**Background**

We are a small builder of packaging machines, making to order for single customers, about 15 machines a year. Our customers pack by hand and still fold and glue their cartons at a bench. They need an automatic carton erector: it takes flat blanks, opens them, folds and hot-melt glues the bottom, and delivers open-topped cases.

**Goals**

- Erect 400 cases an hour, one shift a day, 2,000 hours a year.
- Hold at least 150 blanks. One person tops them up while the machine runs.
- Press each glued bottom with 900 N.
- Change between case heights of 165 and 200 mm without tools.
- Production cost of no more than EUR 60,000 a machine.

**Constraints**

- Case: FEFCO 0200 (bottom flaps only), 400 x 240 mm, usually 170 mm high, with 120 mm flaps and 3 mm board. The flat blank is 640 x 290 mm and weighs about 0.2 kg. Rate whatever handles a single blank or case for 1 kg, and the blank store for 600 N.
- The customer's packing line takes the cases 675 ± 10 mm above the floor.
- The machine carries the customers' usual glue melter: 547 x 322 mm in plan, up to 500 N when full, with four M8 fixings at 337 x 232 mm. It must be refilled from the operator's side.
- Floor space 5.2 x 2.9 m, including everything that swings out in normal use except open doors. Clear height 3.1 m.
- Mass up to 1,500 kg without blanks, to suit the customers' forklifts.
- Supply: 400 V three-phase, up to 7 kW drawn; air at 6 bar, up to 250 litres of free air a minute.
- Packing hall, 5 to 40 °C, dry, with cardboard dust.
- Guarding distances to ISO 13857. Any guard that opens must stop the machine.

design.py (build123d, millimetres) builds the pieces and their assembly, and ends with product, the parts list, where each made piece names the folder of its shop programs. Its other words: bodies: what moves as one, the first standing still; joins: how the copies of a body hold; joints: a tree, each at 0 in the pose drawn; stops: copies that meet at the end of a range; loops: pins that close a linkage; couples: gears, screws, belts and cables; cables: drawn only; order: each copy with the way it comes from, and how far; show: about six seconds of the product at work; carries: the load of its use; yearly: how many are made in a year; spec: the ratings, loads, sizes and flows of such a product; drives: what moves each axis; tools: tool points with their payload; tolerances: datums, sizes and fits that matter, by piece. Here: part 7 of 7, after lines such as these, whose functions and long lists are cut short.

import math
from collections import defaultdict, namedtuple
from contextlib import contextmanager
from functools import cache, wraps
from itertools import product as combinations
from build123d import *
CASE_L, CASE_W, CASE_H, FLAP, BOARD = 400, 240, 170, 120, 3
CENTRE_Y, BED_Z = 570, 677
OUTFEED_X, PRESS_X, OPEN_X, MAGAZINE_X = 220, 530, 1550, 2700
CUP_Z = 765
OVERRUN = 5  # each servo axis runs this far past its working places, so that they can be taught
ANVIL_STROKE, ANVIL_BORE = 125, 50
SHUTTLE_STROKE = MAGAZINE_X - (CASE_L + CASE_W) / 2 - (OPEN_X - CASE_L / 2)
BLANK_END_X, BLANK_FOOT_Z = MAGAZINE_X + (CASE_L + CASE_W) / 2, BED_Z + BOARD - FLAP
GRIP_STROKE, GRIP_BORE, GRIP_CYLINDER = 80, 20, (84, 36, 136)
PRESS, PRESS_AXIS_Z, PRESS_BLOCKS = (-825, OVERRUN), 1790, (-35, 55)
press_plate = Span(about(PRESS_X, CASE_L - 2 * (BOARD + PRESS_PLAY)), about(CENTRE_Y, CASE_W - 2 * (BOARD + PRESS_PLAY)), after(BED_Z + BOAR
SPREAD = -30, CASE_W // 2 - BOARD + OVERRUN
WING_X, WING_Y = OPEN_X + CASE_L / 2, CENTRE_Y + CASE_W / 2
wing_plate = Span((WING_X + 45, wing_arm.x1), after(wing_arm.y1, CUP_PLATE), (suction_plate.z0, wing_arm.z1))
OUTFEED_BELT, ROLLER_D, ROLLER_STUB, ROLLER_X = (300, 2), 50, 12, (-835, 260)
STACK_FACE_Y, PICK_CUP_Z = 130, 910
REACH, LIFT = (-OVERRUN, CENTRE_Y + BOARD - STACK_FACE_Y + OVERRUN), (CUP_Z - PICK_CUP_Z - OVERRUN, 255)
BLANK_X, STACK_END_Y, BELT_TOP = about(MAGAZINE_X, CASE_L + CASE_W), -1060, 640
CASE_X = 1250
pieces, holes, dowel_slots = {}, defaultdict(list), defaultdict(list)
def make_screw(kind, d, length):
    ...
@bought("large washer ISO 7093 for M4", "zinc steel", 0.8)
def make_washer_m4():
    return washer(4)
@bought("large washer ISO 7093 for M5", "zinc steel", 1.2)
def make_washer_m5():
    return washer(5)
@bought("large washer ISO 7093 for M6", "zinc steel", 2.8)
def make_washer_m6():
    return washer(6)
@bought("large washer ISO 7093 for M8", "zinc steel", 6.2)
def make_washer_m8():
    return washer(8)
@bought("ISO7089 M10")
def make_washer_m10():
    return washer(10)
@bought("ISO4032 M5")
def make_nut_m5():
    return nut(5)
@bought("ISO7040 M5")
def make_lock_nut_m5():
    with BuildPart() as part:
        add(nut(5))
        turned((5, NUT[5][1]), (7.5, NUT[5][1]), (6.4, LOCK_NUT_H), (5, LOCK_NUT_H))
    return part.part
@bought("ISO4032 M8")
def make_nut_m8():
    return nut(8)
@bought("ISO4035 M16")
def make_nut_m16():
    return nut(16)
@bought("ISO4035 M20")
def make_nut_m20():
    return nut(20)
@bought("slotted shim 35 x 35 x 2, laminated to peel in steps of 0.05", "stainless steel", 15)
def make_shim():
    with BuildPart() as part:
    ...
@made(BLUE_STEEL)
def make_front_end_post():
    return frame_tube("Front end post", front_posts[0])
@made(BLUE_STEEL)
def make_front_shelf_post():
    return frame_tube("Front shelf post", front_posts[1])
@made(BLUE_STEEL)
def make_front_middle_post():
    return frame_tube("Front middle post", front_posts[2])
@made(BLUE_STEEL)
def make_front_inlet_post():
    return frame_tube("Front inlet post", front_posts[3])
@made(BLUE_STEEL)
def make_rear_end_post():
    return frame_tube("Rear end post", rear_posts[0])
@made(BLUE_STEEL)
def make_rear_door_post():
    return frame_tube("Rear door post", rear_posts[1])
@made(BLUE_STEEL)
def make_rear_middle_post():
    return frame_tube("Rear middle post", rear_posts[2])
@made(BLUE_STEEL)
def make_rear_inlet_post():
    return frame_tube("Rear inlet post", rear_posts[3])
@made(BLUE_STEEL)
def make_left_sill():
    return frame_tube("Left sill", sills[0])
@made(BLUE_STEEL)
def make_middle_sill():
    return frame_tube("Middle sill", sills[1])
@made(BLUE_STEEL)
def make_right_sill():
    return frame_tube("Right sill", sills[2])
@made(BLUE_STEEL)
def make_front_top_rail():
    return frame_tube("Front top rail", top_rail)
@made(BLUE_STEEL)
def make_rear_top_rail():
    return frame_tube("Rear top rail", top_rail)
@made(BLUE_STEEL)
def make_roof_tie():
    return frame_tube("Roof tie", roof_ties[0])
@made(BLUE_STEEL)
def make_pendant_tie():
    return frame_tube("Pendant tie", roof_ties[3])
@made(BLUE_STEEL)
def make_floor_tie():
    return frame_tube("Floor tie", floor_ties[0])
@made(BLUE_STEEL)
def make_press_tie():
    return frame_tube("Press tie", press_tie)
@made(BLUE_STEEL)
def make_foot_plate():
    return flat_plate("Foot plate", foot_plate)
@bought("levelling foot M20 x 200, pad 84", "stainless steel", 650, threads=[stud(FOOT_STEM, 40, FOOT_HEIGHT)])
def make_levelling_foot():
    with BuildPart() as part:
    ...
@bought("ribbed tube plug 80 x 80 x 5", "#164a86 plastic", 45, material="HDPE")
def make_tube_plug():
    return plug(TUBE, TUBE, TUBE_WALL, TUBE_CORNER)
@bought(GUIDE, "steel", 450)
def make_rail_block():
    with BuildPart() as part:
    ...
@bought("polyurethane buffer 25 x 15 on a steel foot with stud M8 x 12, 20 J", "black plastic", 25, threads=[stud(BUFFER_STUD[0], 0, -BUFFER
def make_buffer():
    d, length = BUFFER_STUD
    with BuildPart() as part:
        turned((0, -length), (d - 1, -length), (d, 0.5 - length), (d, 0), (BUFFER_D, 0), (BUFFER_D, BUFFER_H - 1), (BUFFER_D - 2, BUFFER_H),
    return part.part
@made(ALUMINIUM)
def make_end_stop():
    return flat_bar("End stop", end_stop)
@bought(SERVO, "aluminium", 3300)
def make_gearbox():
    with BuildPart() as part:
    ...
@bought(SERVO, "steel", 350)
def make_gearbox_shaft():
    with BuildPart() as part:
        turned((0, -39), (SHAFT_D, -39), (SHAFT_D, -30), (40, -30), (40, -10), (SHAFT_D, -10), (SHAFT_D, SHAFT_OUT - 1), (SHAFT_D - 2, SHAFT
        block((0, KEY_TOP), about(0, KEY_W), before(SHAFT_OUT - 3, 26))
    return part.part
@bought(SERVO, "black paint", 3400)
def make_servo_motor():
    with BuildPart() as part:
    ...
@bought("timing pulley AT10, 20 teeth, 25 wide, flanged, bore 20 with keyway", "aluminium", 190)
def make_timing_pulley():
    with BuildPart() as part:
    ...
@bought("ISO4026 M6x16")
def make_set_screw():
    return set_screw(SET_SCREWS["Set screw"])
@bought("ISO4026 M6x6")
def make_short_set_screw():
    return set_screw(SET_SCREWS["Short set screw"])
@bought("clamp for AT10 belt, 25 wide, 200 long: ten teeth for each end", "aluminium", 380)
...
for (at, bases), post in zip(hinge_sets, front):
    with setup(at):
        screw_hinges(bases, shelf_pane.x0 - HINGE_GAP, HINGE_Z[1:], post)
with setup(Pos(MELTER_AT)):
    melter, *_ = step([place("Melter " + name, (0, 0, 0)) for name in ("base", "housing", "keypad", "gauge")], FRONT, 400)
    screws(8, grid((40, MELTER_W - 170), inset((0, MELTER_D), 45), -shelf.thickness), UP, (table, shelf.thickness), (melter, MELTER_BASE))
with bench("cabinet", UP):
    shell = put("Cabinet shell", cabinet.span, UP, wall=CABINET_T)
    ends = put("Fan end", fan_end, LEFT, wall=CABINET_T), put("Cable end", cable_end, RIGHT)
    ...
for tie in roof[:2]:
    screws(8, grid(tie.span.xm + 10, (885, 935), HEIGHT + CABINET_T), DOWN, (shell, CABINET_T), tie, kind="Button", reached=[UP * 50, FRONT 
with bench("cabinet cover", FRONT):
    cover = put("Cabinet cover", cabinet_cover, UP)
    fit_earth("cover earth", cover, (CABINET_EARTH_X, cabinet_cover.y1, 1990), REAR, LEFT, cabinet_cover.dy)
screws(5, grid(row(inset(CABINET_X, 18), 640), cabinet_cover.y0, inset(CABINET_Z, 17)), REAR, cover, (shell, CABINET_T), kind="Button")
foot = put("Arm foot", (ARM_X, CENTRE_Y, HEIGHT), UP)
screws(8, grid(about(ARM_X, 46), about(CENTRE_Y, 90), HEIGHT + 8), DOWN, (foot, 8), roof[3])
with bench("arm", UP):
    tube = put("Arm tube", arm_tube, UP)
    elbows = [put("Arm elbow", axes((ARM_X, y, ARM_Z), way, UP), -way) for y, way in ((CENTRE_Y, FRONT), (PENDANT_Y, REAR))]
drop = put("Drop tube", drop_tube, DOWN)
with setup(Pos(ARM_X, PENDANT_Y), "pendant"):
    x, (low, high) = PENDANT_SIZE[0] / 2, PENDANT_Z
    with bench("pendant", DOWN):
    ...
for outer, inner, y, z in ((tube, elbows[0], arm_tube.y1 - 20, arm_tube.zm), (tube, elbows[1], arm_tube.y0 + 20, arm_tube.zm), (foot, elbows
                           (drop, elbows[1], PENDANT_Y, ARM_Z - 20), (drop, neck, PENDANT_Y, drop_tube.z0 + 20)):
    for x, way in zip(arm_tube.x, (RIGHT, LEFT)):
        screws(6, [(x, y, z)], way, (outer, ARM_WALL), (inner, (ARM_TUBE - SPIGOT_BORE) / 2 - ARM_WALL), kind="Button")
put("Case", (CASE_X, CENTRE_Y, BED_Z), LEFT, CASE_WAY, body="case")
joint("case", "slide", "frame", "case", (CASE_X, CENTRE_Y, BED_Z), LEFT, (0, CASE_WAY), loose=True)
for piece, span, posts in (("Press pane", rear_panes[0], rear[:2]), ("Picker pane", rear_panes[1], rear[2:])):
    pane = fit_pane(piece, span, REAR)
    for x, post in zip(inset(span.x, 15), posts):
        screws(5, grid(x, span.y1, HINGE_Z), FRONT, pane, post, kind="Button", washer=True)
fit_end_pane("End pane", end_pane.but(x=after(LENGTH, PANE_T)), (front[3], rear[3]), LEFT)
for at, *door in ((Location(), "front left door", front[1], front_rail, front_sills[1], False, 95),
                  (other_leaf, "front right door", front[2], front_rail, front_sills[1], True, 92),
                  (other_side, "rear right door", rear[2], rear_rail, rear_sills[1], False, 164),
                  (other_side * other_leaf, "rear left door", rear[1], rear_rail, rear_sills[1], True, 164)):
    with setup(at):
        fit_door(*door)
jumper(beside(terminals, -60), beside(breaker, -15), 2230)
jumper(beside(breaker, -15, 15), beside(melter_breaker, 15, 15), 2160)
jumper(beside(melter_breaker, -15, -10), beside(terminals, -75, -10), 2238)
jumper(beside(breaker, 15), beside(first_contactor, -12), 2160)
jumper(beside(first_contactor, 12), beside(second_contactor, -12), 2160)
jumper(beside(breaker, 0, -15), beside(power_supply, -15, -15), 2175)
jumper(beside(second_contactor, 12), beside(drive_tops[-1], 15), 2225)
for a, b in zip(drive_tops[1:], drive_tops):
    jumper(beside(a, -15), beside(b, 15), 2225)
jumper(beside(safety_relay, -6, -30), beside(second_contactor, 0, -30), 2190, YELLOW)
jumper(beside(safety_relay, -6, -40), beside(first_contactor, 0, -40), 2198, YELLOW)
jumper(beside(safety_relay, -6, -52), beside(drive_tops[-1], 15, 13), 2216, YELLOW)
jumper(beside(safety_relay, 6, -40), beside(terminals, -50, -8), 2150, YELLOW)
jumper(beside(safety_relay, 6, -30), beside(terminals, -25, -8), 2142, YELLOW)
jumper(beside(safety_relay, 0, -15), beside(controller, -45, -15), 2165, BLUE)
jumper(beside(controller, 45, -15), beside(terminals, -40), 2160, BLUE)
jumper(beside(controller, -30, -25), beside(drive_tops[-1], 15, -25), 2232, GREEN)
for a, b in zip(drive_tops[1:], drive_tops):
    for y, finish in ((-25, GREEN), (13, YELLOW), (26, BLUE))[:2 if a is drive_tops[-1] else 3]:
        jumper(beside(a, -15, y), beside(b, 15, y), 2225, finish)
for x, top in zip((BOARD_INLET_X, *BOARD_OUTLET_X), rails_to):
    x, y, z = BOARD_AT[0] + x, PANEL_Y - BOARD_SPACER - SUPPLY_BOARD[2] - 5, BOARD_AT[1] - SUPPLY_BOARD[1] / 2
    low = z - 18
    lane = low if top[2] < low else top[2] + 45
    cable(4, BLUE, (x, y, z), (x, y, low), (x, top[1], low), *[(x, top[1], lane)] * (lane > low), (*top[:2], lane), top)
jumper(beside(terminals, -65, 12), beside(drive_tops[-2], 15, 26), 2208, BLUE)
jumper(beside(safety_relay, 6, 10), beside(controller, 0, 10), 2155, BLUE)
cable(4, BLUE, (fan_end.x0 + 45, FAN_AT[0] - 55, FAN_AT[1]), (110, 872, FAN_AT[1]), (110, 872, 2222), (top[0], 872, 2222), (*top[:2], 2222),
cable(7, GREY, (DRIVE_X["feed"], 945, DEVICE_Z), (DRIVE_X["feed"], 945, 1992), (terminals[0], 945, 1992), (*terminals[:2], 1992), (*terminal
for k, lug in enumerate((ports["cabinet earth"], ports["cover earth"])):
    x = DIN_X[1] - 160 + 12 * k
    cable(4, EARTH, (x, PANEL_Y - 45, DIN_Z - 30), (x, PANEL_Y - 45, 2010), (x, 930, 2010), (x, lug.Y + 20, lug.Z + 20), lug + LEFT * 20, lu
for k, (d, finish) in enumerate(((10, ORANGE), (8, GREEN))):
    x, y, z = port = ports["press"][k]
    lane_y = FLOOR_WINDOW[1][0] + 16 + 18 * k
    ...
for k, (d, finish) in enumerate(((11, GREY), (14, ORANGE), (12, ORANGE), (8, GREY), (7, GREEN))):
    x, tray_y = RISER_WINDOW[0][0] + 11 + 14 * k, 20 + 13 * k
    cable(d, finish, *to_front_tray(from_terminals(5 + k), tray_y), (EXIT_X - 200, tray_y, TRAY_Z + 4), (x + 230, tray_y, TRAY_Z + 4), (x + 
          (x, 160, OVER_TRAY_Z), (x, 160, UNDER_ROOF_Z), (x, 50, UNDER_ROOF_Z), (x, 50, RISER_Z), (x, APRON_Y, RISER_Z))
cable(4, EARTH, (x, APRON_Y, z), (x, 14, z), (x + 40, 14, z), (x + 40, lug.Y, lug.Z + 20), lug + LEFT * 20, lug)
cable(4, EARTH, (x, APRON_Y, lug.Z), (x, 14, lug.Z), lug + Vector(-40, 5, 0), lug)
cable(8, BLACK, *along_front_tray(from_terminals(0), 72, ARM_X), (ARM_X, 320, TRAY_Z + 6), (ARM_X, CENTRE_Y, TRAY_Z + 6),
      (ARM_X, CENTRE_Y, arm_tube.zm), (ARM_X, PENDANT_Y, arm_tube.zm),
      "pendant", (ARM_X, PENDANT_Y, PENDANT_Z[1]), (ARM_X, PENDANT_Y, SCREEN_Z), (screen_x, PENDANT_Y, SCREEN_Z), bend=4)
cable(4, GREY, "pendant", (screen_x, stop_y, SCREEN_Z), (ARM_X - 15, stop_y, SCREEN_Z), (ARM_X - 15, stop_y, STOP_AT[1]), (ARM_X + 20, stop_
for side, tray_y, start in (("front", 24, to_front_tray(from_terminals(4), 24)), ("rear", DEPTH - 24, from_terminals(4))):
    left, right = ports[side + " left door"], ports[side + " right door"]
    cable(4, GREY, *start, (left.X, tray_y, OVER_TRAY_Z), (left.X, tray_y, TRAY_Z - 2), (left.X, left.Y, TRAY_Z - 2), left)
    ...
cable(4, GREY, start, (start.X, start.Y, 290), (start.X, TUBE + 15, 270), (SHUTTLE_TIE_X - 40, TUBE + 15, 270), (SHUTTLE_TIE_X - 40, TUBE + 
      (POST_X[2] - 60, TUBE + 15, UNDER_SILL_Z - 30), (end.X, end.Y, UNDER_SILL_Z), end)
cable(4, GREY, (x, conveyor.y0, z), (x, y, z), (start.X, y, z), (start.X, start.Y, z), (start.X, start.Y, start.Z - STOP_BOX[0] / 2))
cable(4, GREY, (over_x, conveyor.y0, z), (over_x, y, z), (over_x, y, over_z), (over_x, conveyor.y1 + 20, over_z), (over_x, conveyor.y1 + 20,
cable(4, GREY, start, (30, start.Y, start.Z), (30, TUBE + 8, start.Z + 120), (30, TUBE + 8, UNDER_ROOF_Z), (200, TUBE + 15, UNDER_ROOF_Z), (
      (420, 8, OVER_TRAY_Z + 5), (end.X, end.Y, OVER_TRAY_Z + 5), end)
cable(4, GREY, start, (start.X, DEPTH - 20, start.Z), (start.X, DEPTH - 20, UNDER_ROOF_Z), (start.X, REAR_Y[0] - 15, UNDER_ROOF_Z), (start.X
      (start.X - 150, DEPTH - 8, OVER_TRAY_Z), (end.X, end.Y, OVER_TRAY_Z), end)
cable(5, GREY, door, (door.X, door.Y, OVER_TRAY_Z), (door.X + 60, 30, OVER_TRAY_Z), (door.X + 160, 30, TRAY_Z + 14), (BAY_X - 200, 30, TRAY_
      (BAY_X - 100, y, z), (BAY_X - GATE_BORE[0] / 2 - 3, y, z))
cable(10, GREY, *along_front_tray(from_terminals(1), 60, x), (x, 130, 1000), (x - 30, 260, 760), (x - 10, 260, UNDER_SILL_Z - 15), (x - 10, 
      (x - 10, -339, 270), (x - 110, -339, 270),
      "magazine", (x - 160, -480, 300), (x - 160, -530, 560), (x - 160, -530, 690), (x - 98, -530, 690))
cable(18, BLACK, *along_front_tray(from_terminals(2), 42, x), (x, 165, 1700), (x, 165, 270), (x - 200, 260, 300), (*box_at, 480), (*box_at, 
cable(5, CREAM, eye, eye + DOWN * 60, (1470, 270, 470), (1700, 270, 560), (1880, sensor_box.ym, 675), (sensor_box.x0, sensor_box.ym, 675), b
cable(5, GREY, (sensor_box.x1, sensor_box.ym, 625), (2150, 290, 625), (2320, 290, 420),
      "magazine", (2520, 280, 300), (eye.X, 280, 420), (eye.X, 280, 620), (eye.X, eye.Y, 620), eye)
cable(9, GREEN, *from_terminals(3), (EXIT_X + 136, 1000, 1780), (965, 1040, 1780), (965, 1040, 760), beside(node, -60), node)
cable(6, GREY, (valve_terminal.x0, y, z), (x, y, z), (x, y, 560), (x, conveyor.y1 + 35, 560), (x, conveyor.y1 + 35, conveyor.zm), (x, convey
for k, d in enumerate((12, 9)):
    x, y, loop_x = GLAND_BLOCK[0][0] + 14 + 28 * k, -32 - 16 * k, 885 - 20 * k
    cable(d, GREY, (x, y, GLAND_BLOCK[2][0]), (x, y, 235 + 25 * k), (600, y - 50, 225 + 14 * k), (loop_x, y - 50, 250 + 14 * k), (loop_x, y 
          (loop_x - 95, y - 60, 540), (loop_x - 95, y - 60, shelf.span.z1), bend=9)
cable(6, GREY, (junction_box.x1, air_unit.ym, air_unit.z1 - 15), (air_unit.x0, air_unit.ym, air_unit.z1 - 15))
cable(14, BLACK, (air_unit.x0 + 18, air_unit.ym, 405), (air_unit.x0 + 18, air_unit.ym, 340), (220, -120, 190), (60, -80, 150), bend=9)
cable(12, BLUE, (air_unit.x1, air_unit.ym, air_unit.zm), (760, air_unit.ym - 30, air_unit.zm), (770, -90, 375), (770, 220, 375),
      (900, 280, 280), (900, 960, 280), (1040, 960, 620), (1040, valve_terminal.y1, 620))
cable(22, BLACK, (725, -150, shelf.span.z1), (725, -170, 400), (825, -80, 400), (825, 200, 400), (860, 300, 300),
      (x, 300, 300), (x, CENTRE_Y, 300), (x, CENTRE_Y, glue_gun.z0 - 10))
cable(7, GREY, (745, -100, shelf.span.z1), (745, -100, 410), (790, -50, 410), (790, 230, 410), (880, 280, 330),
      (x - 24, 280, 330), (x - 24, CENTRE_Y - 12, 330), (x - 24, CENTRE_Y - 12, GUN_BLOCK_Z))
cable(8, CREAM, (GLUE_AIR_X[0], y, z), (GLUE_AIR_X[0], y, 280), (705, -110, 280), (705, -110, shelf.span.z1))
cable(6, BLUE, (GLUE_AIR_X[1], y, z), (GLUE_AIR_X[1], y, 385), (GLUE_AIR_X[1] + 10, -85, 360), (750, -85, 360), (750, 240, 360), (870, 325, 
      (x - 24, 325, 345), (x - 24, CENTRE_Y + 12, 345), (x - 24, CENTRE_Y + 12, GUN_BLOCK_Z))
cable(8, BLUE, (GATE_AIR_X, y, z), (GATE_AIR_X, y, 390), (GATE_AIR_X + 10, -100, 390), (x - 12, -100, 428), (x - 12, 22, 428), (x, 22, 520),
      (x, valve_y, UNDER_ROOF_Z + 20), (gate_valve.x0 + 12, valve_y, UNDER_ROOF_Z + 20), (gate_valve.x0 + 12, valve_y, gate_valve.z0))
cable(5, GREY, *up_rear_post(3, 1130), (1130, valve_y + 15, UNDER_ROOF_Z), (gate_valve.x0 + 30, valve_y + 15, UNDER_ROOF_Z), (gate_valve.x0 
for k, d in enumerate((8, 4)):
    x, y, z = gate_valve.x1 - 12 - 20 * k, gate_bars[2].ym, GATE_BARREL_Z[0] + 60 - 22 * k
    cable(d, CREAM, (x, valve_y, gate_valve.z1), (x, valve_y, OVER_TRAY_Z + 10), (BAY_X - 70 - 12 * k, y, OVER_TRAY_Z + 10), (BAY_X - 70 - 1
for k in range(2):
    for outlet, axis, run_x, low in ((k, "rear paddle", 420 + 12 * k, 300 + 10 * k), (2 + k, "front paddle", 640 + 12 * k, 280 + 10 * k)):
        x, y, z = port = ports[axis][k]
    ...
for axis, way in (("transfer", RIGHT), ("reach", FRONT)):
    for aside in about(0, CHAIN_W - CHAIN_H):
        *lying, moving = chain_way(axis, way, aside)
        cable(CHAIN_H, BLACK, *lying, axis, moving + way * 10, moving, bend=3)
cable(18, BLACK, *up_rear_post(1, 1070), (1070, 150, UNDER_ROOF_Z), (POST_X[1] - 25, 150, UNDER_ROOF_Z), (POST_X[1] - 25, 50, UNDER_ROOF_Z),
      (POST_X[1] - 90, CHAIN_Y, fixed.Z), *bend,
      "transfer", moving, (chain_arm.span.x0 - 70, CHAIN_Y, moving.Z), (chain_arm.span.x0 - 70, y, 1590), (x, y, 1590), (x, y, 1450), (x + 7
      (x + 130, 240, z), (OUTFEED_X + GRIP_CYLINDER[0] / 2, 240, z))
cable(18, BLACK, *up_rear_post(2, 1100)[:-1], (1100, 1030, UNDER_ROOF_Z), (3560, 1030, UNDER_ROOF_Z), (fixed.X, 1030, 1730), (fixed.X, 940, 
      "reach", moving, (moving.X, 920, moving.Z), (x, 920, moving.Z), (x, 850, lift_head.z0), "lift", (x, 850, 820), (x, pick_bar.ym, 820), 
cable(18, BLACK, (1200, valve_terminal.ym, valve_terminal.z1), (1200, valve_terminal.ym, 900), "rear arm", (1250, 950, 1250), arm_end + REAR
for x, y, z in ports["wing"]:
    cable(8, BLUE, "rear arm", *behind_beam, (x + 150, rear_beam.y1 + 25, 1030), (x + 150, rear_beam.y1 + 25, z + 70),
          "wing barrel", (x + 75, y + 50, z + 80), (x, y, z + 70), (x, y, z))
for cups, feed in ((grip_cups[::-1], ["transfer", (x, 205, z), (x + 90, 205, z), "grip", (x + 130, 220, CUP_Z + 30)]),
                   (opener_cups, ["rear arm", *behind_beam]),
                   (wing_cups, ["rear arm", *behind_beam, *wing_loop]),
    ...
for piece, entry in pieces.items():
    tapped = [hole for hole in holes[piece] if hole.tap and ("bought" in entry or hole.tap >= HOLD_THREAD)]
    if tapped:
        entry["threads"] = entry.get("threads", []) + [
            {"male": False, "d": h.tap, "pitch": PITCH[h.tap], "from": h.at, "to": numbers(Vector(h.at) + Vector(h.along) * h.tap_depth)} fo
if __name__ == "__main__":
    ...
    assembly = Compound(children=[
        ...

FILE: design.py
        *[at * make_screw("Button", 6, 16) for at in places["Button screw M6x16"]],  # Button screw M6x16
        *[at * make_screw("Button", 6, 20) for at in places["Button screw M6x20"]],  # Button screw M6x20
        *[at * make_screw("Button", 8, 20) for at in places["Button screw M8x20"]],  # Button screw M8x20
        *[at * make_screw("Button", 8, 25) for at in places["Button screw M8x25"]],  # Button screw M8x25
        *[at * make_screw("Button", 8, 30) for at in places["Button screw M8x30"]],  # Button screw M8x30
        *[at * make_screw("Button", 8, 50) for at in places["Button screw M8x50"]],  # Button screw M8x50
        *[at * make_screw("Button", 8, 55) for at in places["Button screw M8x55"]],  # Button screw M8x55
        *[at * make_screw("Cap", 3, 12) for at in places["Cap screw M3x12"]],  # Cap screw M3x12
        *[at * make_screw("Cap", 3, 20) for at in places["Cap screw M3x20"]],  # Cap screw M3x20
        *[at * make_screw("Cap", 5, 20) for at in places["Cap screw M5x20"]],  # Cap screw M5x20
        *[at * make_screw("Cap", 5, 30) for at in places["Cap screw M5x30"]],  # Cap screw M5x30
        *[at * make_screw("Cap", 5, 40) for at in places["Cap screw M5x40"]],  # Cap screw M5x40
        *[at * make_screw("Cap", 6, 12) for at in places["Cap screw M6x12"]],  # Cap screw M6x12
        *[at * make_screw("Cap", 6, 16) for at in places["Cap screw M6x16"]],  # Cap screw M6x16
        *[at * make_screw("Cap", 6, 20) for at in places["Cap screw M6x20"]],  # Cap screw M6x20
        *[at * make_screw("Cap", 6, 25) for at in places["Cap screw M6x25"]],  # Cap screw M6x25
        *[at * make_screw("Cap", 6, 30) for at in places["Cap screw M6x30"]],  # Cap screw M6x30
        *[at * make_screw("Cap", 6, 35) for at in places["Cap screw M6x35"]],  # Cap screw M6x35
        *[at * make_screw("Cap", 6, 40) for at in places["Cap screw M6x40"]],  # Cap screw M6x40
        *[at * make_screw("Cap", 6, 45) for at in places["Cap screw M6x45"]],  # Cap screw M6x45
        *[at * make_screw("Cap", 6, 50) for at in places["Cap screw M6x50"]],  # Cap screw M6x50
        *[at * make_screw("Cap", 6, 90) for at in places["Cap screw M6x90"]],  # Cap screw M6x90
        *[at * make_screw("Cap", 6, 100) for at in places["Cap screw M6x100"]],  # Cap screw M6x100
        *[at * make_screw("Cap", 8, 20) for at in places["Cap screw M8x20"]],  # Cap screw M8x20
        *[at * make_screw("Cap", 8, 25) for at in places["Cap screw M8x25"]],  # Cap screw M8x25
        *[at * make_screw("Cap", 8, 30) for at in places["Cap screw M8x30"]],  # Cap screw M8x30
        *[at * make_screw("Cap", 8, 35) for at in places["Cap screw M8x35"]],  # Cap screw M8x35
        *[at * make_screw("Cap", 8, 40) for at in places["Cap screw M8x40"]],  # Cap screw M8x40
        *[at * make_screw("Cap", 8, 45) for at in places["Cap screw M8x45"]],  # Cap screw M8x45
        *[at * make_screw("Cap", 8, 55) for at in places["Cap screw M8x55"]],  # Cap screw M8x55
        *[at * make_screw("Cap", 8, 70) for at in places["Cap screw M8x70"]],  # Cap screw M8x70
        *[at * make_screw("Cap", 8, 80) for at in places["Cap screw M8x80"]],  # Cap screw M8x80
        *[at * make_screw("Cap", 8, 100) for at in places["Cap screw M8x100"]],  # Cap screw M8x100
        *[at * make_screw("Cap", 8, 110) for at in places["Cap screw M8x110"]],  # Cap screw M8x110
        *[at * make_screw("Cap", 10, 25) for at in places["Cap screw M10x25"]],  # Cap screw M10x25
        *[at * make_screw("Cap", 10, 30) for at in places["Cap screw M10x30"]],  # Cap screw M10x30
        *[at * make_screw("Cap", 10, 35) for at in places["Cap screw M10x35"]],  # Cap screw M10x35
        *[at * make_screw("Cap", 10, 40) for at in places["Cap screw M10x40"]],  # Cap screw M10x40
        *[at * make_screw("Cap", 10, 50) for at in places["Cap screw M10x50"]],  # Cap screw M10x50
        *[at * make_screw("Flush", 5, 12) for at in places["Flush screw M5x12"]],  # Flush screw M5x12
        *[at * make_screw("Flush", 5, 16) for at in places["Flush screw M5x16"]],  # Flush screw M5x16
        *[at * make_screw("Flush", 5, 20) for at in places["Flush screw M5x20"]],  # Flush screw M5x20
        *[at * make_screw("Flush", 6, 16) for at in places["Flush screw M6x16"]],  # Flush screw M6x16
        *[at * make_screw("Flush", 6, 20) for at in places["Flush screw M6x20"]],  # Flush screw M6x20
        *[at * make_screw("Flush", 6, 25) for at in places["Flush screw M6x25"]],  # Flush screw M6x25
        *[at * make_screw("Flush", 6, 30) for at in places["Flush screw M6x30"]],  # Flush screw M6x30
        *[at * make_screw("Flush", 8, 20) for at in places["Flush screw M8x20"]],  # Flush screw M8x20
        *[at * make_screw("Flush", 8, 30) for at in places["Flush screw M8x30"]],  # Flush screw M8x30
        *[at * make_screw("Flush", 8, 35) for at in places["Flush screw M8x35"]],  # Flush screw M8x35
        *[at * make_screw("Flush", 8, 50) for at in places["Flush screw M8x50"]],  # Flush screw M8x50
        *[at * make_screw("Flush", 8, 55) for at in places["Flush screw M8x55"]],  # Flush screw M8x55
    ])

# The working places of the axes. Picker, opener and press each work on a case at once; the transfer's round of 6.8 s makes about nine a minute
AT_CASE, AT_PRESS = CASE_X - OUTFEED_X, PRESS_X - OUTFEED_X
AT_STACK, ON_BLANK, RELEASED, ON_BOTTOM = REACH[1] - OVERRUN, SPREAD[1] - OVERRUN, SPREAD[0] + OVERRUN, PRESS[0] + BOARD
IN_SHUTTLE = LIFT[0] + OVERRUN
ON_BELTS = IN_SHUTTLE + BELT_TOP - BLANK_FOOT_Z


def taken_out(mm):
    """The outfeed belt has run so far with the case on it."""
    return {"outfeed": round(360 * mm / (math.pi * (ROLLER_D + OUTFEED_BELT[1]))), "case": CASE_X - OUTFEED_X + mm}


product = {
    "name": "Automatic carton erector",
    "yearly": 15,
    "pieces": pieces,
    "bodies": bodies,
    "joins": joins,
    "joints": joints,
    "stops": stops,
    "loops": loops,
    "couples": couples,
    "drives": drives,
    "cables": cables,
    "order": order,
    "tolerances": {"together": [list(pair) for pair in sorted(reamed_together)]},
    "tools": [{"on": "Pick plate-1", "at": [MAGAZINE_X, CENTRE_Y, PICK_CUP_Z], "payload_kg": 1},
              {"on": "Grip plate-1", "at": [OUTFEED_X, CENTRE_Y - CASE_W / 2 - GRIP_STROKE, CUP_Z], "payload_kg": 1},
              {"on": "Wing plate-1", "at": [wing_plate.xm, WING_Y, CUP_Z], "payload_kg": 1},
              {"on": "Shuttle spine-1", "at": [MAGAZINE_X, CENTRE_Y, BLANK_FOOT_Z], "payload_kg": 1},
              {"on": "Press plate-1", "at": [PRESS_X, CENTRE_Y, press_plate.z0], "payload_kg": 0}],
    "carries": [{"on": ["Wear strip-1", "Wear strip-2"], "newtons": 600}],
    "spec": {"grams": 1100000, "volts": 400, "watts": 7000,
             "loads": [{"on": "Anvil-1", "newtons": 900}, {"on": "Press plate-1", "newtons": 900, "way": [0, 0, 1]}, {"on": "Shelf-1", "newtons": 500}]},
    "show": [
        # The picker takes a blank off the stack while the transfer fetches the open case
        {"move": {"transfer": AT_CASE, "reach": AT_STACK, "lift": ON_BELTS, "feed": 6, "spread": RELEASED}, "seconds": 1.2},
        {"move": {"grip": GRIP_STROKE, "lift": LIFT[1] - OVERRUN}, "seconds": 0.6},
        # The case runs past the glue gun to the press, where the paddles shut it; the blank goes down into the shuttle
        {"move": {"transfer": AT_PRESS, "case": CASE_X - PRESS_X, "reach": 0}, "seconds": 1},
        {"move": {"front paddle": -90, "rear paddle": -90, "lift": IN_SHUTTLE}, "seconds": 0.6},
        # Plunger and anvil squeeze the bottom; the shuttle brings the blank, and the opener takes it
        {"move": {"press": ON_BOTTOM, "anvil": ANVIL_STROKE, "lift": 0, "shuttle": SHUTTLE_STROKE}, "seconds": 1.1},
        {"move": {"spread": ON_BLANK}, "seconds": 0.4},
        {"move": {"press": 0, "anvil": 0, "shuttle": 0}, "seconds": 1.1},
        # The arms part, the wing squares the next case and the sickles tuck its flaps, while the belt takes the finished one out
        {"move": {"transfer": 0, "case": CASE_X - OUTFEED_X, "spread": 0, "wing": -30}, "seconds": 0.4},
        {"move": {"grip": 0, "front paddle": 0, "rear paddle": 0, "wing": -90}, "seconds": 0.4},
        {"move": {"leading sickle": 90, "trailing sickle": 90, **taken_out(150)}, "seconds": 0.5},
        {"move": {"leading sickle": 0, "trailing sickle": 0, "wing": 0, **taken_out(390)}, "seconds": 0.8}],
}
